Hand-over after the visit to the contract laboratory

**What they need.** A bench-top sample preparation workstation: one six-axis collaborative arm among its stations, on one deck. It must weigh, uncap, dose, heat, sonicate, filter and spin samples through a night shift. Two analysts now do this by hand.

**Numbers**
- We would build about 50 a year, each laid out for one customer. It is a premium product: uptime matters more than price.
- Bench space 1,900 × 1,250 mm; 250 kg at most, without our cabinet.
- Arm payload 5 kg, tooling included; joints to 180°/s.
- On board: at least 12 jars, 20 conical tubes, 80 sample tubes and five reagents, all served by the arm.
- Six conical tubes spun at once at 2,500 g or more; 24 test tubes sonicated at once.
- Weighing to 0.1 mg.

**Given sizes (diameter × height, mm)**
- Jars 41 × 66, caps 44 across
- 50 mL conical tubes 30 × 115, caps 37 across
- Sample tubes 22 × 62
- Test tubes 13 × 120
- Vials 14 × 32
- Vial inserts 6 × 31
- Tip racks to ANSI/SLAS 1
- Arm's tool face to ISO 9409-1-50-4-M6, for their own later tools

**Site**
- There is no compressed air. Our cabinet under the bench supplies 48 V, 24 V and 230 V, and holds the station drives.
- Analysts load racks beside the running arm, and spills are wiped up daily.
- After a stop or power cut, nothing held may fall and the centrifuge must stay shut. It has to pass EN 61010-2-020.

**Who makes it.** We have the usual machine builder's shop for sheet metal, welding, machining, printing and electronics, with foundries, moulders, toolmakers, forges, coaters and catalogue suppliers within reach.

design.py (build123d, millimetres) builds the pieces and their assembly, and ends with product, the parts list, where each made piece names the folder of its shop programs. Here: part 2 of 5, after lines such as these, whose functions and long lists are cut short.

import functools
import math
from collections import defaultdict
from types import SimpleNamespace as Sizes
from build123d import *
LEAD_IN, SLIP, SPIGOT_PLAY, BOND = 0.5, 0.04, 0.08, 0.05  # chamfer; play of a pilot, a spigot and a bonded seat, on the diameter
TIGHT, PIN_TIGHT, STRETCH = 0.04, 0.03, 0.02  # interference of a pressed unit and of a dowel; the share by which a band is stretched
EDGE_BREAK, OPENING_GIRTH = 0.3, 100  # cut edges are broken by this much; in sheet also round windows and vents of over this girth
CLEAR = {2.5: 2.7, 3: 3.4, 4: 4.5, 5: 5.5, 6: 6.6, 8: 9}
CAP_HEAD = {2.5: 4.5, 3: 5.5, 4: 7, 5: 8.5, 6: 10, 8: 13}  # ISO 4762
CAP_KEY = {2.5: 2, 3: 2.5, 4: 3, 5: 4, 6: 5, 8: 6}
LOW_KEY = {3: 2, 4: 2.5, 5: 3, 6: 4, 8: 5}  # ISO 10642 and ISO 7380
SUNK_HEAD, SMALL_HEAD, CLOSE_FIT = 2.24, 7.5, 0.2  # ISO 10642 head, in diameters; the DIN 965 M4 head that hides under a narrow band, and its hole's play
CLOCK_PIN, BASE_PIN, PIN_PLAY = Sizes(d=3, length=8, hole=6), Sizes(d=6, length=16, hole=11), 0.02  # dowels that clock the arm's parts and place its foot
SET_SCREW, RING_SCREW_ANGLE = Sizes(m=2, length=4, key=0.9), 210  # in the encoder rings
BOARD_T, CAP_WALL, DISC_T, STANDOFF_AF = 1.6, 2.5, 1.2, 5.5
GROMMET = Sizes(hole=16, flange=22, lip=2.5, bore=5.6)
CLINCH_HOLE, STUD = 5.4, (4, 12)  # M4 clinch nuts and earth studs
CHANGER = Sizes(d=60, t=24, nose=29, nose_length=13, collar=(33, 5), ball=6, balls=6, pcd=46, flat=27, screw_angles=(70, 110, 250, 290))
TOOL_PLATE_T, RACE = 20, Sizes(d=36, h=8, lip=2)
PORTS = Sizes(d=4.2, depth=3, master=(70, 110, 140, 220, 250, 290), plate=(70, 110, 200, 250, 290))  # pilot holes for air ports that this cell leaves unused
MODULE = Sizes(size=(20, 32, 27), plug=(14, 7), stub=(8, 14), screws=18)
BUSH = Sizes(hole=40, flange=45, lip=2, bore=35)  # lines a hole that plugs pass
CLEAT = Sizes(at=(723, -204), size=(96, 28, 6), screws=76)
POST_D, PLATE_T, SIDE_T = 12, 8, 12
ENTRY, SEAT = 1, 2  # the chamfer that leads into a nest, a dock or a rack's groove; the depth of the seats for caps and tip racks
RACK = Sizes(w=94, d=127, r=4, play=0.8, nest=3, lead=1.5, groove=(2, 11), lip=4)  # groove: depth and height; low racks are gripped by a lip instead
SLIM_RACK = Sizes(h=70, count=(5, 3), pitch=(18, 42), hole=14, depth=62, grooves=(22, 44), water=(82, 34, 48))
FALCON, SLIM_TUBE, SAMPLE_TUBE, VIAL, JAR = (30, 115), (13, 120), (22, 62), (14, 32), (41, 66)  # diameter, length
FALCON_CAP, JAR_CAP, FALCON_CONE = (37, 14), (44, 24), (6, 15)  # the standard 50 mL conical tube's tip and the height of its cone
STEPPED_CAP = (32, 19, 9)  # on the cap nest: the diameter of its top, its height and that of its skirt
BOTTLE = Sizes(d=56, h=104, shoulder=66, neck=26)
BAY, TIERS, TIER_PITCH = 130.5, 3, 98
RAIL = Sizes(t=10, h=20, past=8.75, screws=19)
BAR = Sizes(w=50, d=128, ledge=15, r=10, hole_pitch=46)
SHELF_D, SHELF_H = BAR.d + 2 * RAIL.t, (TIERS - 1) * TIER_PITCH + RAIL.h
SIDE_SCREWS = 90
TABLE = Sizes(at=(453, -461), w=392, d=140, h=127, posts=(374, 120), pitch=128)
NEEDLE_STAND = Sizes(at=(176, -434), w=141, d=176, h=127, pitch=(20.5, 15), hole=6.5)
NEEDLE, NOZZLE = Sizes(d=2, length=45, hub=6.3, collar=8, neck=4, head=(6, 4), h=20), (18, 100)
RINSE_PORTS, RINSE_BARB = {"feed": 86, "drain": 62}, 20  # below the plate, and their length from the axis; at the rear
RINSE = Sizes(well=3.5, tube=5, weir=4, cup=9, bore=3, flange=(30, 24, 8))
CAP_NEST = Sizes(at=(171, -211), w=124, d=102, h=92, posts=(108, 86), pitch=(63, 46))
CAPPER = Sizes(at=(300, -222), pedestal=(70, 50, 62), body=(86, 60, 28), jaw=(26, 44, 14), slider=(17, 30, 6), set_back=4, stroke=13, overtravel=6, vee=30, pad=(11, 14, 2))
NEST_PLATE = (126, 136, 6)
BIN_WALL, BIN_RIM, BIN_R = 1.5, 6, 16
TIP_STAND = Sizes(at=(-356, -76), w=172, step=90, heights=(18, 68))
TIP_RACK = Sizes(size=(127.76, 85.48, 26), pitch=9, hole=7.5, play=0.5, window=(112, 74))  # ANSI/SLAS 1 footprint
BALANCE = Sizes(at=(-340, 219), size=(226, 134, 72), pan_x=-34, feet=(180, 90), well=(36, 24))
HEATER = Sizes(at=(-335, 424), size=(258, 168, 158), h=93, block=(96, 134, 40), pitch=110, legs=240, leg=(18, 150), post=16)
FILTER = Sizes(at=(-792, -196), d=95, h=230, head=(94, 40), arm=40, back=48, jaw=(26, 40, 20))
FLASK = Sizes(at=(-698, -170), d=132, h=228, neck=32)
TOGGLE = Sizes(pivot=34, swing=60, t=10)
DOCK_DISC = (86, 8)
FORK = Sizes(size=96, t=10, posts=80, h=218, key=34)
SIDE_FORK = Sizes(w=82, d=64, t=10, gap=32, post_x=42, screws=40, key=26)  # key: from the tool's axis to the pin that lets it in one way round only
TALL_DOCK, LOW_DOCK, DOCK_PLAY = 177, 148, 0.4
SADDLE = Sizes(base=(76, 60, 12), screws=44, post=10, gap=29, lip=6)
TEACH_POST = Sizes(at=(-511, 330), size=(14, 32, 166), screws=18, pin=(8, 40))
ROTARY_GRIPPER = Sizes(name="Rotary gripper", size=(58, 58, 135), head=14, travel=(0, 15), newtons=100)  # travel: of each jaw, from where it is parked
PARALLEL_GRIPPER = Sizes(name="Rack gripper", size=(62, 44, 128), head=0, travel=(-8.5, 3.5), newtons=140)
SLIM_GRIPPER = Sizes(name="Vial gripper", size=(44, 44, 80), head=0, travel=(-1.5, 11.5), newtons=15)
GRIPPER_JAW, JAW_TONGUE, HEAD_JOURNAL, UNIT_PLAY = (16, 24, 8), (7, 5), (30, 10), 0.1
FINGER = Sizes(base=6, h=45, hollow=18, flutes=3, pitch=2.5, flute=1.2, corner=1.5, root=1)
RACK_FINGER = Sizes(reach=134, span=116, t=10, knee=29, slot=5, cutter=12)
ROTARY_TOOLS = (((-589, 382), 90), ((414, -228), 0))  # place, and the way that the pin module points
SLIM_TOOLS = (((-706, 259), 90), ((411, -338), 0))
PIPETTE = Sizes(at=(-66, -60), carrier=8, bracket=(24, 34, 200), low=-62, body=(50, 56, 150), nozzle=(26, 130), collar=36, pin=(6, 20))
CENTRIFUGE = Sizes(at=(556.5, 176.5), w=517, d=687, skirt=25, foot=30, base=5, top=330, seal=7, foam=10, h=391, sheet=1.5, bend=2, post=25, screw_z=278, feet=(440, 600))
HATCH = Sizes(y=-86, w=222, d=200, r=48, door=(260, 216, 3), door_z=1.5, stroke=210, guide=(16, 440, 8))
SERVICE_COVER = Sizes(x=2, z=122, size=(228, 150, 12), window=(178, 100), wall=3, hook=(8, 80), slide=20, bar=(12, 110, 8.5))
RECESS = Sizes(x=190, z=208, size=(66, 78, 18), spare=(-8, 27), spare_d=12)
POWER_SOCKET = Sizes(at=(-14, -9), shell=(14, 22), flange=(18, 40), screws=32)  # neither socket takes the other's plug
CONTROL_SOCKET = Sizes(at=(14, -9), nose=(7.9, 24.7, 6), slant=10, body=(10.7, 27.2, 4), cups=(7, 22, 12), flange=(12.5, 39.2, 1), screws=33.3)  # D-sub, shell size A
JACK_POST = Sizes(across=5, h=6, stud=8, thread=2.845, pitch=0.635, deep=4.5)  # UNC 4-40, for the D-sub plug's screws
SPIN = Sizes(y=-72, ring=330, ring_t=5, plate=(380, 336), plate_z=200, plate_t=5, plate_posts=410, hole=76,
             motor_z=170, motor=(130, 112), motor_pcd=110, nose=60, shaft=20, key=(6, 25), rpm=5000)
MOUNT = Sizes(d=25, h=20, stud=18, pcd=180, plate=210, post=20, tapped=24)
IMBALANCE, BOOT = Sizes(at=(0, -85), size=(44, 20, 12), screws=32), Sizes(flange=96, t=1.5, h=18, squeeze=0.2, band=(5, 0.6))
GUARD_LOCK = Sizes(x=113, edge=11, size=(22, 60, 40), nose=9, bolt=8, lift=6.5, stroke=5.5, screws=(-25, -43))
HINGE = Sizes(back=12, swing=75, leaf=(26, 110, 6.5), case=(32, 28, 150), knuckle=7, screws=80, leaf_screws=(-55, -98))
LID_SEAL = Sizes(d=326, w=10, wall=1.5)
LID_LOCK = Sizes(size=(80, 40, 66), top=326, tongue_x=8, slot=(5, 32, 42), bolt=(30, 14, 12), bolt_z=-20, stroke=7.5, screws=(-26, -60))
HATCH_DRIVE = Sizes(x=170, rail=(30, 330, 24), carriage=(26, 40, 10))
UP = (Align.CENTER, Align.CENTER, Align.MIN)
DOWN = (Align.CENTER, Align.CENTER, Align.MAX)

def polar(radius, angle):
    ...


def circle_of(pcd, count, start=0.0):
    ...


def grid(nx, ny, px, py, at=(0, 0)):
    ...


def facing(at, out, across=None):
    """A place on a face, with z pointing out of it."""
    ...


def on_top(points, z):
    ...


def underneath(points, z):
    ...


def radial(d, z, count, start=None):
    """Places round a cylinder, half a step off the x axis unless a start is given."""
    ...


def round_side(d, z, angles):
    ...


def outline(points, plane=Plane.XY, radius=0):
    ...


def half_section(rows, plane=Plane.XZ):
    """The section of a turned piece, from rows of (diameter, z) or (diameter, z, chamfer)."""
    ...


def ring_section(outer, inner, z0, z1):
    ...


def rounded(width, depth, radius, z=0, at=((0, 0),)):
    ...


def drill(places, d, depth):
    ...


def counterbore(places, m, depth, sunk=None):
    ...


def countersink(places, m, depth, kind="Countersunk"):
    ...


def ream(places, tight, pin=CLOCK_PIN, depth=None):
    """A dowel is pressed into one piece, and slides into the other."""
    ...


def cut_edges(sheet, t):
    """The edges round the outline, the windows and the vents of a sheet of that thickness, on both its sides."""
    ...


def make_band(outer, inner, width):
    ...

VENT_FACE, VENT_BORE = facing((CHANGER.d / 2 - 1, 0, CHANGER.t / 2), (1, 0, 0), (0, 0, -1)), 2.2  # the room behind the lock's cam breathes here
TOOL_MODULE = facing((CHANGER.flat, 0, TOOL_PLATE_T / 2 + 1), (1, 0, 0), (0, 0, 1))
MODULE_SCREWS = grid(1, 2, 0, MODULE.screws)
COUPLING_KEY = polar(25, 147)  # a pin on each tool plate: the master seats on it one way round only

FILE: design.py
def make_ball_lock():
    """A gear motor drives its cam by an M4 screw, which locks itself: 0.25 N m at 18% gives 400 N. A switch says when a tool is drawn tight."""
    c, top = CHANGER, CHANGER.t + CHANGER.nose_length
    with BuildPart() as lock:
        revolve(half_section([(0, 2), (c.collar[0], 2), (c.collar[0], c.collar[1] + 2, 0.5), (c.nose, c.collar[1] + 2), (c.nose, top, 2), (0, top)]), Axis.Z)
        drill(radial(c.nose, c.t + 7, c.balls, 0), c.ball, c.ball - 2)
        drill([VENT_FACE], VENT_BORE, c.d / 2 - 1)
    return lock.part


def make_ball():
    with BuildPart() as ball:
        Sphere(CHANGER.ball / 2)
    return ball.part


def make_port_elbow():
    with BuildPart() as elbow:
        revolve(half_section([(0, -5), (5, -5), (5, 0), (8, 0), (8, 9), (0, 9)]), Axis.Z)
        with Locations(Pos(0, 0, 7.5) * Rot(0, 45, 0)):
            Cylinder(4.5, 16, align=UP)
    return elbow.part


def make_pin_module(lead=MODULE.stub[1]):
    with BuildPart() as module:
        extrude(rounded(*MODULE.size[:2], 2), amount=MODULE.size[2])
        with Locations((0, 0, MODULE.size[2])):
            Box(MODULE.plug[0], 11, MODULE.plug[1], align=UP)
            Cylinder(MODULE.stub[0] / 2, MODULE.plug[1] + lead, align=UP)
        counterbore(on_top(MODULE_SCREWS, MODULE.size[2]), 3, MODULE.size[2], 7)
    return module.part


def make_contact_pad():
    with BuildPart() as pad:
        extrude(rounded(*MODULE.size[:2], 2), amount=7)
        counterbore(on_top(MODULE_SCREWS, 7), 3, 7, 4)
    return pad.part


TOOL_SCREWS = [polar(CHANGER.pcd / 2, angle) for angle in (50, 130, 230, 310)]
TOOL_LEAD, LEAD_WELL = facing((CHANGER.flat, 0, 4), (1, 0, 0), (0, 0, 1)), (14, 9)


def make_lock_race():
    """Hardened: the master's balls lock under its cone, and pull it against the tool plate's lip."""
    bore, h = CHANGER.nose + 0.4, RACE.h
    with BuildPart() as race:
        revolve(half_section([(bore + 4, 0), (RACE.d - SPIGOT_PLAY, 0), (RACE.d - SPIGOT_PLAY, h, LEAD_IN), (bore, h), (bore, h - 1.95), (bore + 4, h - 3.95)]), Axis.Z)
    return race.part


def make_tool_plate():
    c, t = CHANGER, TOOL_PLATE_T
    with BuildPart() as plate:
        revolve(half_section([(RACE.d, 0, LEAD_IN), (c.d, 0, LEAD_IN), (c.d, t, 1), (c.nose + 0.1, t, LEAD_IN), (c.nose + 0.1, t - RACE.lip), (RACE.d, t - RACE.lip)]), Axis.Z)
        split(bisect_by=Plane.YZ.offset(c.flat), keep=Keep.BOTTOM)
        counterbore(on_top(TOOL_SCREWS, t), 4, t, 6)
        with Locations(*on_top(circle_of(c.pcd, 4), t)):
            CounterSinkHole(2.05, 2.75, 10, 90)  # for the master's guide pins
        drill([TOOL_MODULE * at for at in on_top(MODULE_SCREWS, 0)], 3, 7.5)
        drill([TOOL_LEAD], 4.5, 12)
        ream([Pos(*COUPLING_KEY, t)], True)
        drill(round_side(c.d, t / 2 - 1, PORTS.plate), PORTS.d, PORTS.depth)
        drill(underneath([(0, SIDE_FORK.key)], 0), CLEAR[CLOCK_PIN.d], CLOCK_PIN.hole)  # for its dock's pin
    return plate.part


# ================================================================ Standard parts
def key_socket(z, across, depth):
    with BuildSketch(Plane.XY.offset(z - depth)) as sketch:
        RegularPolygon(across / 2, 6, major_radius=False)
    return sketch.sketch


def make_screw(kind, m, length):
    sunk = SMALL_HEAD if kind == "Small-head" else SUNK_HEAD * m
    head, top, key = {"Cap": ([(m, 0), (CAP_HEAD[m], 0), (CAP_HEAD[m], m, m / 10)], m, CAP_KEY[m]),
                      "Button": ([(m, 0), (1.9 * m, 0), (1.9 * m, 0.1 * m), (1.5 * m, 0.38 * m), (0.9 * m, 0.55 * m)], 0.55 * m, LOW_KEY.get(m)),
                      }.get(kind, ([(m, (m - sunk) / 2), (sunk, 0)], 0, LOW_KEY.get(m)))
    with BuildPart() as screw:
        revolve(half_section([(0, -length), (m, -length, m / 10), *head, (0, top)]), Axis.Z)
        extrude(key_socket(top, key, 0.4 * m), amount=m, mode=Mode.SUBTRACT)
    return screw.part


def make_set_screw():
    s = SET_SCREW
    with BuildPart() as screw:
        revolve(half_section([(0, -s.length), (s.m, -s.length, 0.24), (s.m, 0), (0, 0)]), Axis.Z)
        extrude(key_socket(0, s.key, 1.2), amount=s.m, mode=Mode.SUBTRACT)
    return screw.part


def make_standoff(length):
    with BuildPart() as standoff:
        extrude(key_socket(0, STANDOFF_AF, 0), amount=length)
        Cylinder(1.5, 6, align=DOWN)
        drill([Pos(0, 0, length)], 3, 7)
    return standoff.part


def make_grommet():
    g = GROMMET
    with BuildPart() as grommet:
        revolve(half_section([(g.bore, -4), (g.hole * (1 + STRETCH), -4, 1), (g.hole * (1 + STRETCH), 0), (g.flange, 0), (g.flange, g.lip, 1), (g.bore, g.lip)]), Axis.Z)
    return grommet.part


def make_cable_bush():
    b = BUSH
    with BuildPart() as bush:
        revolve(half_section([(b.bore, -6), (b.hole + 0.3, -6, 1), (b.hole + 0.3, 0), (b.flange, 0), (b.flange, b.lip), (b.bore, b.lip, 1)]), Axis.Z)
    return bush.part


def make_o_ring(bore, cord):
    with BuildPart() as ring:
        Torus((bore + cord) / 2, cord / 2)
    return ring.part


def make_clinch_nut():
    with BuildPart() as nut:
        revolve(half_section([(4, -0.9), (CLINCH_HOLE, -0.9), (CLINCH_HOLE, 0), (7.9, 0), (7.9, 2), (4, 2)]), Axis.Z)
    return nut.part


def make_lock_nut():
    with BuildPart() as nut:
        extrude(key_socket(0, 7, 0), amount=3.2)
        Cylinder(3.2, 5, align=UP)
        drill([Pos(0, 0, 5)], 4, 5)
    return nut.part


def make_nut():
    with BuildPart() as nut:
        extrude(key_socket(0, 5.5, 0), amount=2.4)
        drill([Pos(0, 0, 2.4)], 3, 2.4)
    return nut.part


def make_clinch_stud():
    d, length = STUD
    with BuildPart() as stud:
        revolve(half_section([(0, 0), (d, 0), (d, length, LEAD_IN), (0, length)]), Axis.Z)
    return stud.part


def make_dowel(d, length):
    with BuildPart() as dowel:
        revolve(half_section([(0, 0), (d, 0, d / 12), (d, length, d / 12), (0, length)]), Axis.Z)
    return dowel.part


# ================================================================ Racks and vessels
def wells(rack):
    return grid(*rack.count, *rack.pitch)


def make_rack(rack):
    depth, height = RACK.groove
    with BuildPart() as block:
        extrude(rounded(RACK.w, RACK.d, RACK.r), amount=rack.h)
        chamfer(block.edges().group_by(Axis.Z)[0], RACK.lead)
        drill(on_top(wells(rack), rack.h), rack.hole, rack.depth)
        if rack is SLIM_RACK:  # two pockets from below open each well's side to the bath's water
            extrude(rounded(*rack.water[:2], 5.5, at=grid(1, 2, 0, rack.pitch[1])), amount=rack.water[2], mode=Mode.SUBTRACT)
        for z, high in [(z, height) for z in rack.grooves] or [(rack.h - 1.5 * RACK.lip, RACK.lip)]:  # for the rack gripper's fingers
            with Locations(*on_top(grid(2, 1, RACK.w, 0), z)):
                Box(2 * depth, RACK.d, high, mode=Mode.SUBTRACT)
    return block.part


def tray_screws(tray):
    return grid(2, 2, tray.size[0] - 14, tray.size[1] - 14)


def make_tray(tray):
    with BuildPart() as block:
        extrude(rounded(*tray.size[:2], 3), amount=tray.size[2])
        drill(on_top(wells(tray), tray.size[2]), tray.hole, tray.depth)
        counterbore(on_top(tray_screws(tray), tray.size[2]), 4, tray.size[2], tray.size[2] - 22)
    return block.part


def make_vessel(size, wall=1, foot=1):
    d, h = size
    with BuildPart() as vessel:
        revolve(half_section([(0, 0), (d, 0, foot), (d, h), (d - 2 * wall, h), (d - 2 * wall, wall, foot), (0, wall)]), Axis.Z)
    return vessel.part


def make_falcon_tube():
    (d, h), (tip, cone) = FALCON, FALCON_CONE
    with BuildPart() as tube:
        revolve(half_section([(0, 0), (tip, 0), (d, cone), (d, h), (d - 2.4, h), (d - 2.4, cone + 0.4), (tip - 1, 1.2), (0, 1.2)]), Axis.Z)
    return tube.part


def make_screw_cap(size, neck):
    """Stands on the vessel's rim at z = 0."""
    d, h = size  # its thread and ribs are left off
    with BuildPart() as cap:
        revolve(half_section([(0, 0), (neck + 0.3, 0), (neck + 0.3, 2 - h), (d, 2 - h), (d, 2, 0.8), (0, 2)]), Axis.Z)
    return cap.part


def make_stepped_cap():
    """Stands on its skirt at z = 0."""
    (top, h, skirt), d, neck = STEPPED_CAP, FALCON_CAP[0], FALCON[0] + 0.3
    with BuildPart() as cap:
        revolve(half_section([(0, h - 2), (top - 4, h - 2), (top - 4, skirt - 2), (neck, skirt - 2), (neck, 0), (d, 0), (d, skirt, 0.8), (top, skirt), (top, h, 0.8), (0, h)]), Axis.Z)
    return cap.part


def bottle_section(wall):
    r, neck, b = BOTTLE.d / 2 - wall, BOTTLE.neck / 2 - wall, BOTTLE
    with BuildSketch(Plane.XZ) as sketch:
        with BuildLine():
            Polyline((neck, b.shoulder + 20), (neck, b.h), (0, b.h), (0, wall), (r - 2, wall), (r, wall + 2), (r, b.shoulder))
            TangentArc((r, b.shoulder), (neck, b.shoulder + 20), tangent=(0, 1))
        make_face()
    return sketch.sketch


def make_bottle():
    with BuildPart() as bottle:
        revolve(bottle_section(0), Axis.Z)
        revolve(bottle_section(2), Axis.Z, mode=Mode.SUBTRACT)
    return bottle.part


def make_flask():
    f = FLASK
    with BuildPart() as flask:
        revolve(half_section([(0, 0), (f.d, 0, 10), (f.d, 45, 8), (f.neck, f.h - 65, 6), (f.neck, f.h - 5), (f.neck + 4, f.h - 5), (f.neck + 4, f.h),
                              (f.neck - 5, f.h), (f.neck - 5, f.h - 66, 6), (f.d - 5, 44, 8), (f.d - 5, 3, 9), (0, 3)]), Axis.Z)
    return flask.part


def make_bin(bin_):
    w, d, h = bin_.size
    with BuildPart() as tub:
        extrude(rounded(w - 2 * BIN_RIM, d - 2 * BIN_RIM, BIN_R - BIN_RIM), amount=h)
        extrude(rounded(w, d, BIN_R, h - 2), amount=2)
        extrude(rounded(w - 2 * (BIN_RIM + BIN_WALL), d - 2 * (BIN_RIM + BIN_WALL), BIN_R - BIN_RIM - BIN_WALL, BIN_WALL), amount=h, mode=Mode.SUBTRACT)
    return tub.part


def make_tip_rack():
    w, d, h = TIP_RACK.size
    with BuildPart() as rack:
        extrude(rounded(w, d, 3.2), amount=h - 8)
        extrude(rounded(w - 6, d - 4, 3), amount=h)
        drill(on_top(grid(12, 8, TIP_RACK.pitch, TIP_RACK.pitch), h), TIP_RACK.hole, h)
    return rack.part


# ================================================================ Shelves
def bar_places(shelf):
    return [x for x, _ in grid(shelf.bays + 1, 1, BAY, 0)]


def rail_length(shelf):
    return shelf.bays * BAY + 2 * RAIL.past


def make_rail(shelf):
    """Lies flat as made; its counterbores face out of the shelf."""
    holes = [(x + dx, 0) for x in bar_places(shelf) for dx in (-RAIL.screws, 0, RAIL.screws) if abs(x + dx) < rail_length(shelf) / 2]
    with BuildPart() as rail:
        Box(rail_length(shelf), RAIL.h, RAIL.t, align=UP)
        counterbore(on_top(holes, RAIL.t), 4, RAIL.t)
    return rail.part


def bar_ends(offsets):
    return [facing((x, way * BAR.d / 2, RAIL.h / 2), (0, way, 0)) for x in offsets for way in (-1, 1)]


def make_cross_bar():
    """Racks stand on its two ledges, with the raised middle between them."""
    with BuildPart() as bar:
        Box(BAR.w, BAR.d, BAR.ledge, align=UP)
        extrude(rounded(BAY - RACK.w - RACK.play, BAR.d - 2, BAR.r), amount=RAIL.h + 2)
        counterbore(on_top(grid(1, 2, 0, 2 * BAR.hole_pitch), RAIL.h + 2), 8, RAIL.h + 2)
        drill([Pos(0, 0, RAIL.h + 2)], CLEAR[8], RAIL.h + 2)
        drill(bar_ends((-RAIL.screws, RAIL.screws)), 4, 14)
    return bar.part


def make_end_bar():
    with BuildPart() as bar:
        with Locations((RAIL.past, 0, 0)):
            Box(RAIL.past + (BAY - RACK.w - RACK.play) / 2, BAR.d - 2, RAIL.h, align=(Align.MAX, Align.CENTER, Align.MIN))
            fillet(bar.edges().filter_by(Axis.Z).group_by(Axis.X)[0], BAR.r)
            Box(RAIL.past + BAR.w / 2, BAR.d, BAR.ledge, align=(Align.MAX, Align.CENTER, Align.MIN))
        drill(bar_ends((-RAIL.screws,)), 4, 14)
        drill([facing((RAIL.past, y, RAIL.h / 2), (1, 0, 0)) for _, y in grid(1, 2, 0, SIDE_SCREWS)], 5, 14)
    return bar.part


def make_shelf_side(windows):
    with BuildPart() as side:
        Box(SIDE_T, SHELF_D, SHELF_H, align=UP)
        for tier in range(TIERS):
            counterbore([facing((SIDE_T / 2, y, tier * TIER_PITCH + RAIL.h / 2), (1, 0, 0)) for _, y in grid(1, 2, 0, SIDE_SCREWS)], 5, SIDE_T)
        if windows:
            with BuildSketch(Plane.YZ):
                with Locations(*grid(1, 2, 0, TIER_PITCH, (0, SHELF_H / 2))):
                    RectangleRounded(SHELF_D - 26, TIER_PITCH - RAIL.h, 6.5)
            extrude(amount=SIDE_T, both=True, mode=Mode.SUBTRACT)
        drill(underneath(grid(1, 2, 0, BAR.d), 0), 6, 15)
    return side.part


# ================================================================ Tables and stands
def make_post(length, d=POST_D, deep=18):
    with BuildPart() as post:
        revolve(half_section([(0, 0), (d, 0, LEAD_IN), (d, length, LEAD_IN), (0, length)]), Axis.Z)
        drill([Pos(0, 0, length), Rot(180, 0, 0)], 6, deep)
    return post.part


def make_upright(t, d, h, screws, top=True):
    with BuildPart() as upright:
        Box(t, d, h, align=UP)
        drill(underneath(grid(1, 2, 0, screws), 0) + (on_top(grid(1, 2, 0, screws), h) if top else []), 6, 15)
    return upright.part


def rack_nests(z, at=((0, 0),), grow=0):
    play = RACK.play + 2 * grow
    return rounded(RACK.w + play, RACK.d + play, RACK.r + play / 2, z, at)


def cut_rack_nests(z, at=((0, 0),)):
    extrude(rack_nests(z, at), amount=-RACK.nest, mode=Mode.SUBTRACT)
    extrude(rack_nests(z, at, ENTRY), amount=-ENTRY, taper=45, mode=Mode.SUBTRACT)


def make_table_top():
    with BuildPart() as top:
        extrude(rounded(TABLE.w, TABLE.d, 3), amount=PLATE_T)
        cut_rack_nests(PLATE_T, grid(3, 1, TABLE.pitch, 0))
        countersink(on_top(grid(2, 2, *TABLE.posts), PLATE_T), 6, PLATE_T)
    return top.part


NEST_SCREWS = grid(2, 1, NEST_PLATE[0] - 15, 0)


def make_nest_plate():
    with BuildPart() as nest:
        extrude(rounded(*NEST_PLATE[:2], 3), amount=NEST_PLATE[2])
        cut_rack_nests(NEST_PLATE[2])
        drill(on_top(NEST_SCREWS, NEST_PLATE[2]), CLEAR[4], NEST_PLATE[2])
    return nest.part


def make_needle_frame():
    n = NEEDLE_STAND
    with BuildPart() as frame:
        with BuildSketch(Plane.YZ):
            Rectangle(n.d, n.h, align=(Align.CENTER, Align.MIN))
            RectangleRounded(n.d - 2 * SIDE_T, 2 * (n.h - 20), 6.5, mode=Mode.SUBTRACT)
        extrude(amount=SIDE_T / 2, both=True)
        drill(underneath(grid(1, 2, 0, n.d - SIDE_T), 0) + on_top(grid(1, 2, 0, n.d / 2), n.h), 6, 17)
    return frame.part


NEEDLE_HOLES, RINSE_SCREWS = grid(5, 5, *NEEDLE_STAND.pitch), grid(2, 2, *NEEDLE_STAND.pitch)


def make_needle_plate():
    n = NEEDLE_STAND
    with BuildPart() as plate:
        extrude(rounded(n.w, n.d / 2 - 1, 2), amount=PLATE_T)
        drill(on_top(NEEDLE_HOLES, PLATE_T), n.hole, PLATE_T)
        counterbore(on_top(RINSE_SCREWS, PLATE_T), 4, PLATE_T)
        drill(on_top(grid(2, 1, n.w - SIDE_T, 0), PLATE_T), CLEAR[6], PLATE_T)
    return plate.part


def make_needle():
    """Hangs by its collar at z = 0; the vial gripper takes it by the head."""
    n, (head, high) = NEEDLE, NEEDLE.head
    with BuildPart() as needle:
        revolve(half_section([(1, -n.length), (n.d, -n.length), (n.d, -PLATE_T), (n.hub, -PLATE_T, ENTRY), (n.hub, 0), (n.collar, 0), (n.collar, 1), (n.neck, 1),
                              (n.neck, n.h - high), (head, n.h - high), (head, n.h, LEAD_IN), (1, n.h)]), Axis.Z)
    return needle.part


def rinse_barb(port):
    return facing((0, RINSE_BARB, -RINSE_PORTS[port]), (0, 1, 0))


def make_nozzle():
    """Rinse liquid comes in by the lower barb and rises round 33 mm of the needle. It spills over the well's rim into a cup, which is pumped out by the upper barb."""
    (d, h), r = NOZZLE, RINSE
    with BuildPart() as nozzle:
        revolve(half_section([(0, -h), (6, -h), (13, 8 - h), (13, -66), (15, -66), (15, -58), (12, -58), (12, -44), (d, -44, 1), (d, -30), (14, -30), (14, -22), (d, -22), (d, 0), (0, 0)]), Axis.Z)
        extrude(rounded(*r.flange[:2], 4), amount=-r.flange[2])
        with Locations(*map(rinse_barb, RINSE_PORTS)):
            Cylinder(2.5, RINSE_BARB, align=DOWN)
        drill([Location()], r.cup, r.weir)
        revolve(ring_section(r.cup, r.tube, -RINSE_PORTS["drain"] - 2, 0), Axis.Z, mode=Mode.SUBTRACT)
        drill([Location()], r.well, RINSE_PORTS["feed"] + 2)
        drill([rinse_barb("feed")], r.bore, RINSE_BARB)
        drill([rinse_barb("drain")], r.bore, RINSE_BARB - (r.cup + r.tube) / 4)
        drill(on_top(RINSE_SCREWS, 0), 4, r.flange[2])
    return nozzle.part


def make_cap_nest():
    n = CAP_NEST
    with BuildPart() as nest:
        extrude(rounded(n.w, n.d, 3), amount=PLATE_T)
        drill(on_top(grid(2, 2, *n.pitch), PLATE_T), FALCON_CAP[0] + 1, SEAT)
        drill(on_top(grid(1, 2, 0, 20), PLATE_T), CLEAR[5], PLATE_T)
        countersink(on_top(grid(2, 2, *n.posts), PLATE_T), 6, PLATE_T)
    return nest.part


def tip_cheek_screws():
    return [(way * TIP_STAND.step / 2, h) for way, h in zip((-1, 1), TIP_STAND.heights)]


def make_tip_cheek():
    step, (low, high) = TIP_STAND.step, TIP_STAND.heights
    with BuildPart() as cheek:
        extrude(outline([(-step, 0), (step, 0), (step, high), (8, high), (8, low), (-step, low)], Plane.YZ), amount=SIDE_T / 2, both=True)
        fillet(cheek.edges().filter_by(Axis.X).sort_by_distance((0, 8, low))[0], 6.5)
        drill(underneath(grid(1, 2, 0, 140), 0) + [Pos(0, y, h) for y, h in tip_cheek_screws()], 6, 17)
    return cheek.part


def make_tip_shelf():
    """The tips hang through its window: there is room for 50 under their collars on the low shelf (200 uL), and for 100 on the high one (1000 uL)."""
    with BuildPart() as shelf:
        extrude(rounded(TIP_STAND.w + 6, TIP_STAND.step, 3), amount=PLATE_T)
        extrude(rounded(TIP_RACK.size[0] + TIP_RACK.play, TIP_RACK.size[1] + TIP_RACK.play, 3.2, PLATE_T - SEAT), amount=SEAT, mode=Mode.SUBTRACT)
        extrude(rounded(*TIP_RACK.window, 3.2), amount=PLATE_T, mode=Mode.SUBTRACT)
        countersink(on_top(grid(2, 1, TIP_STAND.w - SIDE_T, 0), PLATE_T), 6, PLATE_T)
    return shelf.part


# ================================================================ Cap clamp
CAPPER_SCREWS, JAW_SCREWS = grid(2, 2, 56, 38), grid(1, 2, 0, 18, (4, 0))
JAW_X = 20  # from the tube's axis to each jaw's middle


def make_capper_pedestal():
    with BuildPart() as pedestal:
        extrude(rounded(*CAPPER.pedestal[:2], 3), amount=CAPPER.pedestal[2])
        drill(on_top(CAPPER_SCREWS, CAPPER.pedestal[2]), 4, 12)
        drill(underneath(grid(2, 1, 44, 0), 0), 6, 15)
    return pedestal.part


def make_capper_body():
    w, d, h = CAPPER.body
    with BuildPart() as body:
        extrude(rounded(w, d, 3), amount=h)
        for way in (-1, 1):  # each slider runs in a T-slot
            with Locations((way * (JAW_X + (CAPPER.stroke - CAPPER.overtravel) / 2), 0, h)):
                Box(CAPPER.slider[0] + CAPPER.stroke + CAPPER.overtravel, 12.1, 10, align=DOWN, mode=Mode.SUBTRACT)
                with Locations((0, 0, -5.9)):
                    Box(CAPPER.slider[0] + CAPPER.stroke + CAPPER.overtravel, 20.1, 4.2, align=DOWN, mode=Mode.SUBTRACT)
        counterbore(on_top(CAPPER_SCREWS, h), 4, h, 6)
    return body.part


def make_capper_slider():
    """Its foot runs under the vessel, and its head stays behind the jaw's vee: only the pads touch glass."""
    w, d, h = CAPPER.slider
    with BuildPart() as slider:
        extrude(outline([(-10, -10), (10, -10), (10, -6), (6, -6), (6, 0.1), (d / 2, 0.1), (d / 2, h), (-d / 2, h), (-d / 2, 0.1), (-6, 0.1), (-6, -6), (-10, -6)], Plane.YZ), amount=w / 2, both=True)
        with Locations((-w / 2, 0, -1)):
            Box(2 * CAPPER.set_back, d, h + 1, align=UP, mode=Mode.SUBTRACT)
        drill(on_top(JAW_SCREWS, h), 4, 5.5)
    return slider.part


JAW_FACE = SAMPLE_TUBE[0] / 2 + CAPPER.pad[2]
JAW_PADS = [Pos(-JAW_X, 0, CAPPER.jaw[2] / 2) * Rot(0, 0, way * CAPPER.vee) * facing((JAW_FACE, way, 0), (-1, 0, 0), (0, 1, 0)) for way in (-1, 1)]


def make_jaw_pad():
    with BuildPart() as pad:
        extrude(rounded(*CAPPER.pad[:2], 1), amount=CAPPER.pad[2])
    return pad.part


def make_capper_jaw():
    """Its vee centres all vessels from the slim tube to the jar: it closes to 11.6 and opens to 44.5."""
    apex = JAW_FACE / math.cos(math.radians(CAPPER.vee)) - JAW_X
    back, side = polar(50, 90 + CAPPER.vee)
    with BuildPart() as jaw:
        extrude(rounded(*CAPPER.jaw[:2], 2), amount=CAPPER.jaw[2])
        extrude(outline([(apex, 0), (apex + back, side), (apex + back, -side)], radius=4.5), amount=CAPPER.jaw[2], mode=Mode.SUBTRACT)
        counterbore(on_top(JAW_SCREWS, CAPPER.jaw[2]), 4, CAPPER.jaw[2], 7)
    return jaw.part


# ================================================================ Weighing module, block heater, filter stand
def make_balance():
    w, d, h = BALANCE.size
    with BuildPart() as balance:
        extrude(rounded(w, d, 8), amount=h)
        chamfer(balance.edges().group_by(Axis.Z)[-1], 2)
        with Locations((BALANCE.pan_x, 0, h)):
            Cylinder(64, 6, align=UP)
            Cylinder(61, 6, align=UP, mode=Mode.SUBTRACT)
            Cylinder(42, 4, align=UP)
        drill([Pos(BALANCE.pan_x, 0, h + 4)], 58.4, 2)
        drill(underneath(grid(2, 2, *BALANCE.feet), 0), 6, 12)
        drill(underneath([(0, 0)], 0), *BALANCE.well)  # for its terminals
    return balance.part


def make_weighing_cup():
    with BuildPart() as cup:
        revolve(half_section([(0, 0), (58, 0), (58, 5), (24, 12), (18, 16), (18, 58), (SLIM_RACK.hole, 58), (SLIM_RACK.hole, 6), (0, 6)]), Axis.Z)
    return cup.part


HEATER_SCREWS = grid(2, 2, HEATER.legs, 100)


def make_heater():
    w, d, h = HEATER.size
    with BuildPart() as heater:
        Box(w, d, h, align=UP)
        with Locations((0, 0, h)):
            Box(w + 4, d + 4, 6, align=DOWN)
            Box(w - 10, d - 10, 4, align=DOWN, mode=Mode.SUBTRACT)
            Box(3, 100, 4, align=DOWN)  # the bar between the blocks
        with Locations((0, d / 2 + 2, h)):  # the raised strip on the rear rim
            Box(w / 2 + 2, 7, 5, align=(Align.MAX, Align.MAX, Align.MIN))
        extrude(rounded(HEATER.block[0] + 1, HEATER.block[1] + 1, 3, h + 2 - HEATER.block[2], grid(2, 1, HEATER.pitch, 0)), amount=h, mode=Mode.SUBTRACT)
        with Locations(facing((55, -d / 2, 97), (0, -1, 0))):
            Cylinder(7, 4, align=UP)
            Cylinder(4, 4, align=UP, mode=Mode.SUBTRACT)
        drill(underneath(HEATER_SCREWS, 0), 6, 12)
    return heater.part


def make_heater_block():
    """Its wells take 6 x 31 glass vial inserts, which the vial gripper sets in."""
    w, d, h = HEATER.block
    with BuildPart() as block:
        extrude(rounded(w, d, 3), amount=h)
        drill(on_top(grid(5, 5, 17, 19), h), 6.5, 24)
        drill(on_top(grid(1, 2, 0, d - 20) + grid(2, 2, 17, 19), h), 7, 12)
    return block.part


def make_heater_leg():
    t, d = HEATER.leg
    with BuildPart() as leg:
        Box(t, d, HEATER.h, align=UP)
        drill(underneath(grid(1, 2, 0, d - 20), 0), 6, 15)
        counterbore(underneath(grid(1, 2, 0, 100), 0), 6, HEATER.h, HEATER.h - 40)
    return leg.part


FILTER_SCREWS = [(y, FILTER.h - FILTER.head[1] / 2) for y in (-30, 30)]
CLAMP_SCREWS = grid(2, 1, 26, 0)

def make_filter_upright():
    with BuildPart() as upright:
        Box(SIDE_T, FILTER.d, FILTER.h, align=UP)
        counterbore([facing((-SIDE_T / 2, y, z), (-1, 0, 0)) for y, z in FILTER_SCREWS], 5, SIDE_T)
        drill(underneath(grid(1, 2, 0, 60), 0), 6, 15)
    return upright.part


CLAMP_FACE = facing((FILTER.head[0], (FILTER.arm - FILTER.d) / 2, FILTER.head[1] / 2), (1, 0, 0), (0, 0, -1))
NECK_FACE = facing((FILTER.back, FLASK.at[1] - FILTER.at[1], FILTER.head[1] / 2), (1, 0, 0), (0, 1, 0))


def make_filter_head():
    (w, t), half = FILTER.head, FILTER.d / 2
    with BuildPart() as head:
        extrude(outline([(0, -half), (w, -half), (w, FILTER.arm - half), (FILTER.back, FILTER.arm - half), (FILTER.back, half), (0, half)]), amount=t)
        fillet(head.edges().filter_by(Axis.Z).sort_by_distance((FILTER.back, FILTER.arm - half, t / 2))[0], 10.5)
        drill([facing((0, y, t / 2), (-1, 0, 0)) for y, _ in FILTER_SCREWS], 5, 14)
        drill([face * at for face in (CLAMP_FACE, NECK_FACE) for at in on_top(CLAMP_SCREWS, 0)], 4, 12)
    return head.part


def make_neck_rest():
    t, w, h = FILTER.jaw
    with BuildPart() as rest:
        Box(w, h, t, align=UP)
        with Locations(Pos(0, 0, FLASK.at[0] - FILTER.at[0] - SIDE_T / 2 - FILTER.back + 0.5) * Rot(90, 0, 0)):
            Cylinder(FLASK.neck / 2 + 0.5, h, mode=Mode.SUBTRACT)
        counterbore(on_top(CLAMP_SCREWS, t), 4, t, t - 8)
    return rest.part


def make_toggle_clamp():
    """The frame, on its base at z = 0."""
    with BuildPart() as clamp:
        extrude(outline([(-15, 4), (15, 4), (13, 30), (6, 62), (-8, 62), (-16, 30)], Plane.YZ), amount=7, both=True)
        Box(TOGGLE.t + 0.2, 40, 70, align=UP, mode=Mode.SUBTRACT)
        extrude(rounded(38, 34, 3), amount=4)
        pivot = Pos(0, 0, TOGGLE.pivot)
        with Locations(pivot * Rot(0, 90, 0), pivot * Rot(TOGGLE.swing, 0, 0) * Pos(0, -9, 10) * Rot(0, 90, 0)):  # the pivot, and the open stop
            Cylinder(2, 14)
        drill(on_top(CLAMP_SCREWS, 4), CLEAR[4], 4)
    return clamp.part


def make_toggle_lever():
    """Shut: its rubber-tipped spindle is set to press on the flask's neck."""
    with BuildPart() as lever:  # arm and handle swing as one, and the link that locks them past centre is left out
        with Locations((0, 27, TOGGLE.pivot)):
            Box(TOGGLE.t, 70, 12)
        with Locations((0, 53.5, 10)):
            Cylinder(6, 42, align=UP)
        with Locations((0, -2, TOGGLE.pivot)):
            Box(TOGGLE.t, TOGGLE.t, 42, align=UP)
            with Locations((0, 0, 40)):
                Cylinder(8, 46, align=UP)
        drill([facing((TOGGLE.t / 2, 0, TOGGLE.pivot), (1, 0, 0))], 4.1, TOGGLE.t)
    return lever.part


# ================================================================ Tools and their docks
def gripper_outline(size, play=0, z=0):
    return rounded(size[0] + play, size[1] + play, (6 if size[1] > 50 else 4) + play / 2, z)


def cut_dock_window(g, z):
    extrude(gripper_outline(g.size, DOCK_PLAY), amount=z, mode=Mode.SUBTRACT)
    extrude(gripper_outline(g.size, DOCK_PLAY + 2 * ENTRY, z), amount=-ENTRY, taper=45, mode=Mode.SUBTRACT)


def dock_keys(fork, tools):
    """A hole for each way that a tool is parked; the pin goes into one."""
    return [polar(fork.key, 90 + turn) for _, turn in tools]


def make_fork():
    """Its window places the gripper, and sets its angle."""
    f = FORK
    with BuildPart() as fork:
        extrude(rounded(f.size, f.size, 4), amount=f.t)
        drill([Pos(0, 0, f.t)], DOCK_DISC[0] + 0.6, 1)
        cut_dock_window(ROTARY_GRIPPER, f.t - 1)
        ream(on_top(dock_keys(f, ROTARY_TOOLS), f.t - 1), True)
        countersink(on_top(grid(2, 2, f.posts, f.posts), f.t), 6, f.t)
    return fork.part


FORK_SCREWS, FORK_END = grid(1, 2, 0, SIDE_FORK.screws, (SIDE_FORK.post_x, 0)), SIDE_FORK.post_x + 8


def make_side_fork():
    """Holds the gripper by its four corners."""
    f = SIDE_FORK
    with BuildPart() as fork:
        extrude(rounded(f.w, f.d, 3, at=[(FORK_END - f.w / 2, 0)]), amount=f.t)
        cut_dock_window(SLIM_GRIPPER, f.t)
        Box(f.gap, f.d, f.t, align=(Align.CENTER, Align.MAX, Align.MIN), mode=Mode.SUBTRACT)
        ream(on_top(dock_keys(f, SLIM_TOOLS), f.t), True)
        countersink(on_top(FORK_SCREWS, f.t), 6, f.t)
    return fork.part


def make_saddle():
    """The rack gripper sits on a post in front and a wall behind, with its jaws free between them. Turned round, its fingers would meet the wall."""
    s, (w, d, t), (width, depth, h) = SADDLE, SADDLE.base, PARALLEL_GRIPPER.size
    seat, wall, lip, ear = LOW_DOCK + SIDE_FORK.t - h + GRIPPER_JAW[2], (d - s.gap) / 2, (d - depth - DOCK_PLAY) / 2, (w - width - DOCK_PLAY) / 2
    with BuildPart() as block:
        Box(w, d, t, align=UP)
        extrude(rounded(s.post, wall, 0, at=[(0, (wall - d) / 2)]), amount=seat)
        extrude(rounded(w, wall, 0, at=[(0, (d - wall) / 2)]), amount=seat)
        extrude(rounded(s.post, lip, 0, seat, grid(1, 2, 0, d - lip)), amount=s.lip)
        extrude(rounded(ear, wall, 0, seat, grid(2, 1, w - ear, 0, (0, (d - wall) / 2))), amount=s.lip)
        chamfer(block.edges().group_by(Axis.Z)[-1], ENTRY)
        drill(underneath(grid(2, 1, s.screws, 0), 0), 6, t)
    return block.part


def make_teach_post():
    """The arm is led to its pin to teach the places of the docks."""
    p = TEACH_POST
    with BuildPart() as post:
        Box(*p.size, align=UP)
        drill([Pos(0, 0, p.size[2])], p.pin[0] + 2 * BOND, 12)
        drill(underneath(grid(1, 2, 0, p.screws), 0), 6, 15)
    return post.part


DISC_SCREWS = circle_of(CHANGER.pcd, 4)


def make_dock_disc():
    d, t = DOCK_DISC
    with BuildPart() as disc:
        revolve(half_section([(24, 0), (d, 0, LEAD_IN), (d, t, LEAD_IN), (24, t)]), Axis.Z)
        drill(on_top(TOOL_SCREWS, t), 4, t)
        counterbore(on_top(DISC_SCREWS, t), 4, t)
        drill(on_top(circle_of(d - 9, 5, 270), t), CLEAR[4], t)
        drill([Pos(0, FORK.key, t)], CLEAR[CLOCK_PIN.d], t)
    return disc.part


FINGER_SCREWS = grid(1, 2, 0, 12)


def jaw_place(g, turn):
    """The face of a jaw that takes the finger; x points away from the gripper's axis, and z down."""
    return Rot(0, 0, turn) * Pos(g.size[0] / 2 - 10, 0, -g.size[2]) * Rot(180, 0, 0)


def cut_jaw_slots(g):
    with Locations(*on_top(grid(2, 1, g.size[0] / 2, 0), GRIPPER_JAW[2] - g.size[2])):
        Box(g.size[0] / 2 - 4, JAW_TONGUE[0] + UNIT_PLAY, JAW_TONGUE[1] + UNIT_PLAY, align=UP, mode=Mode.SUBTRACT)


def make_gripper(g, screws):
    """Hangs from its mounting face at z = 0."""
    w, d, h = g.size
    low = GRIPPER_JAW[2] + g.head - h
    with BuildPart() as gripper:
        extrude(gripper_outline(g.size, z=low), amount=-low)
        if g.head:
            drill(underneath([(0, 0)], low), HEAD_JOURNAL[0] + UNIT_PLAY, HEAD_JOURNAL[1] + UNIT_PLAY)
        else:
            cut_jaw_slots(g)
        drill([facing((x, -d / 2, z), (0, -1, 0)) for x, z in grid(2, 2, 18, 16, (0, -h / 2)) + grid(1, 2, 0, h / 2, (0, -h / 2))], 3.3, 4)
        drill(on_top(screws, 0), 4, 10)
        drill([Location()], *LEAD_WELL)
    return gripper.part


def make_gripper_head(g):
    """The rotary gripper's turning part, which carries its jaws."""
    d, low, (journal, length) = g.size[0] - 2, GRIPPER_JAW[2] - g.size[2], HEAD_JOURNAL
    top = low + g.head - UNIT_PLAY
    with BuildPart() as head:
        revolve(half_section([(0, low), (d, low), (d, top), (journal, top), (journal, top + length), (0, top + length)]), Axis.Z)
        cut_jaw_slots(g)
    return head.part


def make_gripper_jaw(g):
    (w, d, h), (closing, opening) = GRIPPER_JAW, g.travel
    with BuildPart() as jaw:
        Box(w, d, h - UNIT_PLAY, align=DOWN)
        with Locations((w / 2 - opening, 0, 2 - h)):  # the tongue that runs in the gripper's guide
            Box(g.size[0] / 2 - 4 - opening + closing, JAW_TONGUE[0], JAW_TONGUE[1] + 2, align=(Align.MAX, Align.CENTER, Align.MAX))
        drill(on_top(FINGER_SCREWS, 0), 4, h - UNIT_PLAY)
    return jaw.part


def make_finger(sizes, finished=True):
    """Stands on the jaw at z = 0. Its blade goes between neighbouring caps, and the four teeth of its fluted hollow mesh with their ribs.
    100 N bends a cap finger's root with 68 MPa at most."""
    (t, w), face, h = sizes.blade, -sizes.face, FINGER.h
    with BuildPart() as finger:
        extrude(rounded(GRIPPER_JAW[0] - 2 * face, GRIPPER_JAW[1], 2, at=[(face, 0)]), amount=FINGER.base)
        extrude(rounded(2 * t, w, FINGER.corner, at=[(face, 0)]), amount=h)
        if finished:
            fillet(finger.faces().filter_by(Axis.Z).sort_by(Axis.Z)[1].inner_wires()[0].edges(), FINGER.root)
        split(bisect_by=Plane.YZ.offset(face), keep=Keep.TOP)
        drill([Pos(face + 0.4 - FINGER.hollow, 0, h)], 2 * FINGER.hollow, h)
        for x, y in grid(1, FINGER.flutes, 0, FINGER.pitch, (face, 0)) if finished else ():
            extrude(outline([(x, y - FINGER.flute), (x + FINGER.flute, y), (x, y + FINGER.flute)]), amount=h, mode=Mode.SUBTRACT)
        drill(on_top(FINGER_SCREWS, FINGER.base), 4.1, FINGER.base)
    return finger.part


RACK_FINGER.out = (RACK_FINGER.span - PARALLEL_GRIPPER.size[0] + 20) / 2
RACK_FINGER.path = [(RACK_FINGER.out - 5 + RACK.groove[0] - RACK_FINGER.cutter / 2, -y) for y in (RACK_FINGER.reach + 8, RACK_FINGER.knee + 18.5)]  # of the slot's cutter


def make_rack_finger():
    """Flat, so that it serves on both sides; its origin is the middle of the jaw. It goes into a tall rack's groove, and its slot takes a low rack's lip."""
    f, out = RACK_FINGER, RACK_FINGER.out
    with BuildPart() as finger:
        extrude(outline([(-7, -f.knee - 12), (out - 5, -f.knee - 12), (out - 5, -f.reach), (out + 5, -f.reach), (out + 5, -f.knee), (7, -f.knee), (7, 14), (-7, 14)], radius=4.5), amount=f.t / 2, both=True)
        chamfer(finger.faces().filter_by(Axis.Z).edges(), ENTRY)
        drill(on_top(FINGER_SCREWS, f.t / 2), 4.1, f.t)
        with BuildSketch():
            SlotCenterPoint((Vector(f.path[0]) + Vector(f.path[1])) / 2, f.path[1], f.cutter)
        extrude(amount=f.slot / 2, both=True, mode=Mode.SUBTRACT)
    return finger.part


BRACKET_AT = Pos(PIPETTE.at[0] + (PIPETTE.body[0] + PIPETTE.bracket[0]) / 2, PIPETTE.at[1])
BRACKET_SCREWS, PIPETTE_SCREWS = grid(2, 1, 16, 0, (0, PIPETTE.carrier / 2)), ((0, 60), (0, 120))  # y, z


def across_bracket(points, x, way):
    return [facing((x, y, z), (way, 0, 0)) for y, z in points]


def make_pipette_shelf():
    """Bears the carrier and the pipette's foot; a pin in the one and the collar of the other place the tool."""
    f, (x, y) = SIDE_FORK, PIPETTE.at
    left, right, front = x - 24, x + PIPETTE.body[0] / 2 - 1.5, y - 26
    with BuildPart() as shelf:
        extrude(outline([(FORK_END, -f.d / 2), (FORK_END, f.d / 2), (-30, f.d / 2), (left, -30), (left, front), (right, front), (right, -f.d / 2)], radius=6.5), amount=f.t)
        drill([Pos(x, y, f.t)], PIPETTE.collar + DOCK_PLAY, f.t)
        drill([Pos(0, 0, f.t)], PIPETTE.pin[0] - PIN_TIGHT, f.t)
        countersink(on_top(FORK_SCREWS, f.t), 6, f.t)
    return shelf.part


def make_pipette_carrier():
    r, t, edge, front = CHANGER.d / 2, PIPETTE.carrier, BRACKET_AT.position.X + PIPETTE.bracket[0] / 2, PIPETTE.at[1] - 20
    with BuildPart() as carrier:
        extrude(outline([(-r, r), (-r, -24), (edge, -37), (edge, front), (edge + 16, front), (r, -25), (r, r)], radius=6.5), amount=t)
        drill(on_top([(y, x) for x, y in TOOL_SCREWS], t), 4, t)
        drill([Pos(0, 0, t)], PIPETTE.pin[0] + 0.2, t)
        drill([BRACKET_AT * at for at in across_bracket(BRACKET_SCREWS, PIPETTE.bracket[0] / 2, -1)], 4, 12)
    return carrier.part


def make_pipette_bracket():
    """Stands in front of the tool plate, clear of the wrist."""
    w, d, h = PIPETTE.bracket
    with BuildPart() as bracket:
        extrude(rounded(w, d, 0, PIPETTE.low), amount=h)
        counterbore(across_bracket(BRACKET_SCREWS, -w / 2, -1), 4, w, w - 18)
        counterbore(across_bracket(PIPETTE_SCREWS, w / 2, 1), 5, w, w - 8)
        drill([facing((0, -d / 2, z), (0, -1, 0)) for z in (-46, 30, 46)], CLEAR[3], 6)
    return bracket.part


def make_pipette():
    """Plunger drive, motor on top, ejector sleeve and tip cone below."""
    (w, d, h), (sleeve, length) = PIPETTE.body, PIPETTE.nozzle
    with BuildPart() as pipette:
        extrude(rounded(w, d, 3, 28), amount=h - 28)
        extrude(rounded(w - 12, d - 8, 3), amount=h + 4)
        extrude(rounded(30, 30, 4, h, [(4, 10)]), amount=34)
        revolve(half_section([(0, -length), (5, -length), (8, 20 - length), (8, 36 - length), (sleeve, 36 - length, 3), (sleeve, -7), (PIPETTE.collar, -7, 1), (PIPETTE.collar, 0), (0, 0)]), Axis.Z)
        drill([facing((x, -d / 2, z), (0, -1, 0)) for x, z in ((-12, h - 8), (12, h - 8), (0, 62), (0, 78))], 5, 2)
        drill(on_top(grid(2, 2, 10, 10, (0, -15)), h + 4), 4, 3)
        drill(pipette_threads(), 5, 10)
    return pipette.part


def pipette_threads():
    return across_bracket(PIPETTE_SCREWS, PIPETTE.body[0] / 2, 1)


# ================================================================ Centrifuge
def channel(width, height, t, radius, plane):
    """The section of a sheet bent twice: its back lies along the plane's x axis, its legs hang down."""
    with BuildSketch(plane) as sketch:
        with Locations((0, -height)):
            RectangleRounded(width, 2 * height, radius + t)
            RectangleRounded(width - 2 * t, 2 * (height - t), radius, mode=Mode.SUBTRACT)
            Rectangle(width, height, align=(Align.CENTER, Align.MAX), mode=Mode.SUBTRACT)
    return sketch.sketch


C = CENTRIFUGE
C.floor, C.lid = C.foot + C.base, C.top + C.seal
C.posts = grid(2, 2, C.w - C.post - 8, C.d - C.post - 2 * C.sheet)
C.panel_screws = [(x, C.screw_z) for x, _ in C.posts[:2]]
C.lid_screws = [(way, y) for way in (-1, 1) for y in (-250, 250)]
SPIN.posts = [(x, y + SPIN.y) for x, y in circle_of(SPIN.plate_posts, 4, 45)]
HATCH.guide_screws = grid(1, 4, 0, 140, (3, 0))  # their nuts lie clear of the lid's seal
HATCH.guide_x, HATCH.guide_y = HATCH.door[0] / 2 + 3.3, HATCH.y + HATCH.stroke / 2
DRIVE_SCREWS = grid(1, 2, 0, HATCH_DRIVE.rail[1] - 14)
BAR_X = SERVICE_COVER.size[0] / 2 - SERVICE_COVER.wall - SERVICE_COVER.bar[0] / 2
BAR_SCREWS = grid(1, 2, 0, 40, (BAR_X, 0))
MOUNTS, IMBALANCE_SCREWS = circle_of(MOUNT.pcd, 3, 90), grid(2, 1, IMBALANCE.screws, 0, IMBALANCE.at)
BOLT_HOLE = (GUARD_LOCK.x, GUARD_LOCK.edge - HATCH.door[1] / 2)  # in the door
LOCK_PLACE, LOCK_SCREWS = Pos(0, HATCH.y) * Pos(*BOLT_HOLE), [(0, y) for y in GUARD_LOCK.screws]
HINGE.y, HINGE.z = C.d / 2 + HINGE.back, C.lid - HINGE.leaf[2] / 2
HINGE.levels = (C.screw_z, C.screw_z - HINGE.screws)
HINGE.floor_screws = [(x, HINGE.y + y) for x, _ in C.posts[2:] for y in HINGE.leaf_screws]
LID_WIRE_HOLE, BASE_STUD = (HATCH_DRIVE.x + 12, 300), (120, -280)
LID_GROMMETS = grid(2, 1, 24, 0, LID_WIRE_HOLE)
# A lid lock lies against the back of each front post. Its frame: the middle of its top, with x toward the case's side.
LID_LOCK.post_x, LID_LOCK.y = (LID_LOCK.size[0] - C.post) / 2, C.posts[0][1] + (C.post + LID_LOCK.size[1]) / 2
LID_LOCKS = {f"{side} lid lock": Pos(x, LID_LOCK.y, LID_LOCK.top) * Rot(0, 0, 180 * (x < 0)) * Pos(-LID_LOCK.post_x, 0) for side, (x, _) in zip(("left", "right"), C.posts)}
TONGUES = grid(2, 1, 2 * (C.posts[1][0] - LID_LOCK.post_x + LID_LOCK.tongue_x), 0, (0, LID_LOCK.y))


def make_centrifuge_base():
    with BuildPart() as base:
        extrude(rounded(C.w - 2 * C.sheet - 1, C.d - 2 * C.sheet, 3), amount=C.base)
        drill(on_top(C.posts + SPIN.posts + [(x, y + SPIN.y) for x, y in MOUNTS], C.base), CLEAR[6], C.base)
        drill(on_top(grid(2, 2, *C.feet), C.base), CLEAR[8], C.base)
        drill([Pos(*BASE_STUD, C.base)], STUD[0], C.base)
    return base.part


BUFFER_THREADS = [Pos(0, 0, C.foot), Rot(180, 0, 0)]


def make_buffer():
    with BuildPart() as buffer:
        Cylinder(20, C.foot, align=UP)
        drill(BUFFER_THREADS, 8, 8)
    return buffer.part


def make_corner_post():
    h = C.top - C.sheet - C.floor
    with BuildPart() as post:
        Box(C.post, C.post, h, align=UP)
        drill([Pos(0, 0, h), Rot(180, 0, 0)], 6, 17)
        drill([facing((0, -C.post / 2, z - C.floor), (0, -1, 0)) for z in HINGE.levels], 5, 17)
        drill([facing((0, C.post / 2, LID_LOCK.top + z - C.floor), (0, 1, 0)) for z in LID_LOCK.screws], 5, 17)
    return post.part


def make_guard_ring():
    """Contains the rotor; rolled, with a welded seam."""
    with BuildPart() as ring:
        revolve(ring_section(SPIN.ring, SPIN.ring - 2 * SPIN.ring_t, 0, C.top - C.sheet - C.seal - SPIN.plate_z - SPIN.plate_t), Axis.Z)
    return ring.part


def make_bowl_floor():
    """Welded tight to the guard ring; its screws lie outside, so the chamber wipes clean."""
    with BuildPart() as floor:
        extrude(rounded(*SPIN.plate, 12), amount=SPIN.plate_t)
        drill([Pos(0, 0, SPIN.plate_t)], SPIN.hole, SPIN.plate_t)
        drill(on_top(circle_of(SPIN.plate_posts, 4, 45), SPIN.plate_t), CLEAR[6], SPIN.plate_t)
    return floor.part


def make_bowl_gasket():
    """Between guard ring and case, drawn at its free thickness; it is squeezed by 30%."""
    return make_band(SPIN.ring + 10, SPIN.ring - 16, C.foam)


def make_motor_boot():
    """Shuts the chamber's floor round the motor's nose, and lets it sway. A band squeezes its collar by a quarter."""
    b, neck = BOOT, SPIN.nose - 2 * BOOT.squeeze
    with BuildPart() as boot:
        revolve(half_section([(SPIN.hole, 0), (b.flange, 0), (b.flange, b.t), (SPIN.hole + 2 * b.t, b.t), (SPIN.hole + 2 * b.t, 9), (neck + 2 * b.t, 13), (neck + 2 * b.t, b.h),
                              (neck, b.h), (neck, 12), (SPIN.hole, 8)]), Axis.Z)
    return boot.part


def make_boot_clamp():
    (width, t), bore = BOOT.band, SPIN.nose + 2 * (BOOT.t - 2 * BOOT.squeeze)
    return make_band(bore + 2 * t, bore, width)


def make_motor_plate():
    with BuildPart() as plate:
        revolve(ring_section(MOUNT.plate, SPIN.nose + 0.5, 0, SPIN.plate_t), Axis.Z)
        drill(on_top(MOUNTS + circle_of(SPIN.motor_pcd, 4), SPIN.plate_t), CLEAR[6], SPIN.plate_t)
        drill(on_top(IMBALANCE_SCREWS, SPIN.plate_t), 4, SPIN.plate_t)
    return plate.part


def make_motor_post():
    return make_post(SPIN.motor_z - MOUNT.h - C.floor, MOUNT.post, MOUNT.tapped)


def make_rubber_mount(sizes):
    with BuildPart() as mount:
        Cylinder(sizes.d / 2, sizes.h, align=UP)
        Cylinder(3, sizes.stud, align=DOWN)
        drill([Pos(0, 0, sizes.h)], 6, 6)
    return mount.part


def make_imbalance_switch():
    w, d, h = IMBALANCE.size
    with BuildPart() as switch:
        extrude(rounded(w, d, 3, at=[IMBALANCE.at]), amount=h)
        drill(on_top(IMBALANCE_SCREWS, h), CLEAR[4], h)
    return switch.part


def make_centrifuge_case():
    with BuildPart() as case:
        extrude(channel(C.w, C.top - C.skirt, C.sheet, C.bend, Plane.XZ), amount=C.d / 2 - C.sheet, both=True)
        drill([Pos(0, SPIN.y)], SPIN.ring - 18, C.sheet)
        drill(on_top(C.posts, 0), CLEAR[6], C.sheet)
        drill([Pos(*LID_WIRE_HOLE)], BUSH.hole, C.sheet)
        extrude(rounded(LID_LOCK.slot[0] + 3, LID_LOCK.slot[1] + 2, 2, at=TONGUES), amount=-C.sheet, mode=Mode.SUBTRACT)
        with BuildSketch(Plane.YZ):
            with Locations(*grid(8, 4, 70, 16, (0, -70))):
                SlotOverall(50, 5)
        extrude(amount=-C.w, mode=Mode.SUBTRACT)
        chamfer(cut_edges(case, C.sheet), EDGE_BREAK)
    return case.part


def make_end_panel(front):
    """Its y is the height above the deck; z points out of the case."""
    with BuildPart() as panel:
        extrude(rounded(C.w, C.top - C.skirt, C.bend + C.sheet, at=[(0, (C.top + C.skirt) / 2)]), amount=C.sheet)
        drill(on_top(C.panel_screws, C.sheet), CLEAR[5], C.sheet)
        if front:
            extrude(rounded(*RECESS.size[:2], 2, at=[(RECESS.x, RECESS.z)]), amount=C.sheet, mode=Mode.SUBTRACT)
            extrude(rounded(*SERVICE_COVER.window, 6, at=[(SERVICE_COVER.x, SERVICE_COVER.z)]), amount=C.sheet, mode=Mode.SUBTRACT)
            drill([Pos(SERVICE_COVER.x, SERVICE_COVER.z) * at for at in on_top(BAR_SCREWS, C.sheet)], CLEAR[4], C.sheet)
        else:
            drill([Pos(x, HINGE.levels[1], C.sheet) for x, _ in C.panel_screws], CLEAR[5], C.sheet)
        chamfer(cut_edges(panel, C.sheet), EDGE_BREAK)
    return panel.part


def cover_screws(x):
    return [facing((x, y, 4.5), (1, 0, 0)) for _, y in grid(1, 2, 0, 80)]


def make_service_cover():
    """Hooks behind the window's left edge. With the two screws out of its right side it slides right, clear of the dock post, and lifts off."""
    s, (w, h, t) = SERVICE_COVER, SERVICE_COVER.size
    edge, behind = 0.5 - s.window[0] / 2, -C.sheet - 0.3
    with BuildPart() as cover:
        extrude(rounded(w, h, 4), amount=t)
        extrude(rounded(w - 2 * s.wall, h - 2 * s.wall, 1), amount=t - s.wall, mode=Mode.SUBTRACT)
        extrude(outline([(edge, t - 1), (edge, behind), (edge - s.hook[0], behind), (edge - s.hook[0], behind - s.wall), (edge + 4, behind - s.wall), (edge + 4, t - 1)], Plane.XZ),
                amount=s.hook[1] / 2, both=True)
        drill(cover_screws(w / 2), CLEAR[4], s.wall)
    return cover.part


def make_cover_bar():
    w, h, t = SERVICE_COVER.bar
    with BuildPart() as bar:
        extrude(rounded(w, h, 1, at=[(BAR_X, 0)]), amount=t)
        drill(on_top(BAR_SCREWS, t), 4, t)
        drill(cover_screws(BAR_X + w / 2), 4, w)
    return bar.part


def make_cleat():
    """The cabinet's two leads to the centrifuge drop behind it, and pass under the skirt to their hole in the deck."""
    w, d, t = CLEAT.size
    with BuildPart() as cleat:
        extrude(rounded(w, d, 3), amount=t)
        drill(on_top(grid(2, 1, CLEAT.screws, 0), t), CLEAR[4], t)
    return cleat.part


def socket_screws(socket, at=(0, 0)):
    return grid(1, 2, 0, socket.screws, at)


def make_socket_well():
    """Bonded behind the front panel's window, with its flange at z = 0."""
    w, h, depth = RECESS.size
    with BuildPart() as well:
        extrude(rounded(w + 12, h + 20, 4), amount=-2.5)
        extrude(rounded(w + 5, h + 5, 4.5), amount=-depth - 3)
        extrude(rounded(w, h, 2), amount=-depth, mode=Mode.SUBTRACT)
        for socket, size, deep in ((POWER_SOCKET, POWER_SOCKET.shell, 3), (CONTROL_SOCKET, CONTROL_SOCKET.body, 3), (CONTROL_SOCKET, CONTROL_SOCKET.flange, CONTROL_SOCKET.flange[2])):
            extrude(rounded(size[0] + 0.4, size[1] + 0.4, 0, -depth, [socket.at]), amount=-deep, mode=Mode.SUBTRACT)
        for socket in (POWER_SOCKET, CONTROL_SOCKET):
            drill(on_top(socket_screws(socket, socket.at), -depth), CLEAR[3], 3)
        drill([Pos(*RECESS.spare, -depth)], RECESS.spare_d, 3)
        drill(on_top(grid(2, 1, 48, 0, (0, RECESS.spare[1])), -depth), CLEAR[3], 3)
    return well.part


def make_panel_socket(sizes):
    """Its flange lies behind the wall, at z = 0."""
    w, h = sizes.shell
    with BuildPart() as socket:
        extrude(rounded(*sizes.flange, 2), amount=-5)
        with Locations((0, 0, -3)):
            Box(w, h, 18)
        with Locations((0, 0, 6)):
            Box(w - 3, h - 3, 6, align=DOWN, mode=Mode.SUBTRACT)
        drill(on_top(socket_screws(sizes), 0), 3, 5)
    return socket.part


def make_control_socket():
    """Goes in from the front. Its flange lies flush with the wall, at z = 0, so the plug's shell slides over the whole nose."""
    s, (w, h, nose) = CONTROL_SOCKET, CONTROL_SOCKET.nose
    short = h / 2 - w * math.tan(math.radians(s.slant))
    with BuildPart() as socket:
        extrude(outline([(-w / 2, -h / 2), (w / 2, -short), (w / 2, short), (-w / 2, h / 2)], radius=2.5), amount=nose)
        for size in (s.flange, s.body, s.cups):
            extrude(rounded(*size[:2], 2), amount=-size[2])
        drill(on_top(socket_screws(s), 0), 3.1, s.flange[2])
    return socket.part


def make_jack_post():
    j = JACK_POST
    with BuildPart() as post:
        extrude(key_socket(0, j.across, 0), amount=j.h)
        Cylinder(1.5, j.stud, align=DOWN)
        drill([Pos(0, 0, j.h)], j.thread, j.deep)
    return post.part


def make_blanking_plug():
    d = RECESS.spare_d
    with BuildPart() as blank:
        revolve(half_section([(0, -5), (d + 0.3, -5, 1), (d + 0.3, 0), (d + 5, 0), (d + 5, 2, 0.8), (0, 2)]), Axis.Z)
    return blank.part


def make_lid_seal():
    """A hollow ring round the chamber's mouth, drawn at its free height. The locks hold it squeezed by 30%, which takes 50 N: 30 N at the lid's front edge."""
    s = LID_SEAL
    with BuildPart() as seal:
        with BuildSketch(Plane.XZ):
            with Locations((s.d / 2, C.foam / 2)):
                Circle(s.w / 2)
                Rectangle(s.w, C.foam / 2, align=(Align.CENTER, Align.MAX))
                Circle(s.w / 2 - s.wall, mode=Mode.SUBTRACT)
        revolve(axis=Axis.Z)
    return seal.part


def hinge_screws(y):
    return [facing((0, y, z - HINGE.z), (0, 1, 0)) for z in HINGE.levels]


def make_hinge_case():
    """Holds the counterbalance spring and the friction discs; x is the hinge's axis."""
    (w, d, h), (width, _, t) = HINGE.case, HINGE.leaf
    with BuildPart() as case:
        extrude(rounded(w, d, 0, -t / 2, [(0, d / 2 - HINGE.back)]), amount=-h)
        Cylinder(HINGE.knuckle + 3, w, rotation=(0, 90, 0))
        extrude(rounded(width + 0.2, d, 0, -t / 2), amount=d, mode=Mode.SUBTRACT)
        with Locations(Rot(-HINGE.swing, 0, 0) * Pos(0, 0, t / 2)):  # the open stop
            Box(w, 21, 10, align=UP)
        Cylinder(HINGE.knuckle + 0.1, width + 0.2, rotation=(0, 90, 0), mode=Mode.SUBTRACT)
        Cylinder(4.05, w, rotation=(0, 90, 0), mode=Mode.SUBTRACT)
        counterbore(hinge_screws(d - HINGE.back), 5, d, d - 8)
    return case.part


LEAF_THREADS = [Pos(0, y, HINGE.leaf[2] / 2) for y in HINGE.leaf_screws]


def make_hinge_leaf():
    w, length, t = HINGE.leaf
    with BuildPart() as leaf:
        Box(w, length, t, align=(Align.CENTER, Align.MAX, Align.CENTER))
        Cylinder(HINGE.knuckle, w, rotation=(0, 90, 0))
        Cylinder(4, HINGE.case[0], rotation=(0, 90, 0))
        drill(LEAF_THREADS, 6, t)
        drill(underneath([(0, C.posts[2][1] - HINGE.y)], -t / 2), 13, 3.2)  # over the case's screw
    return leaf.part
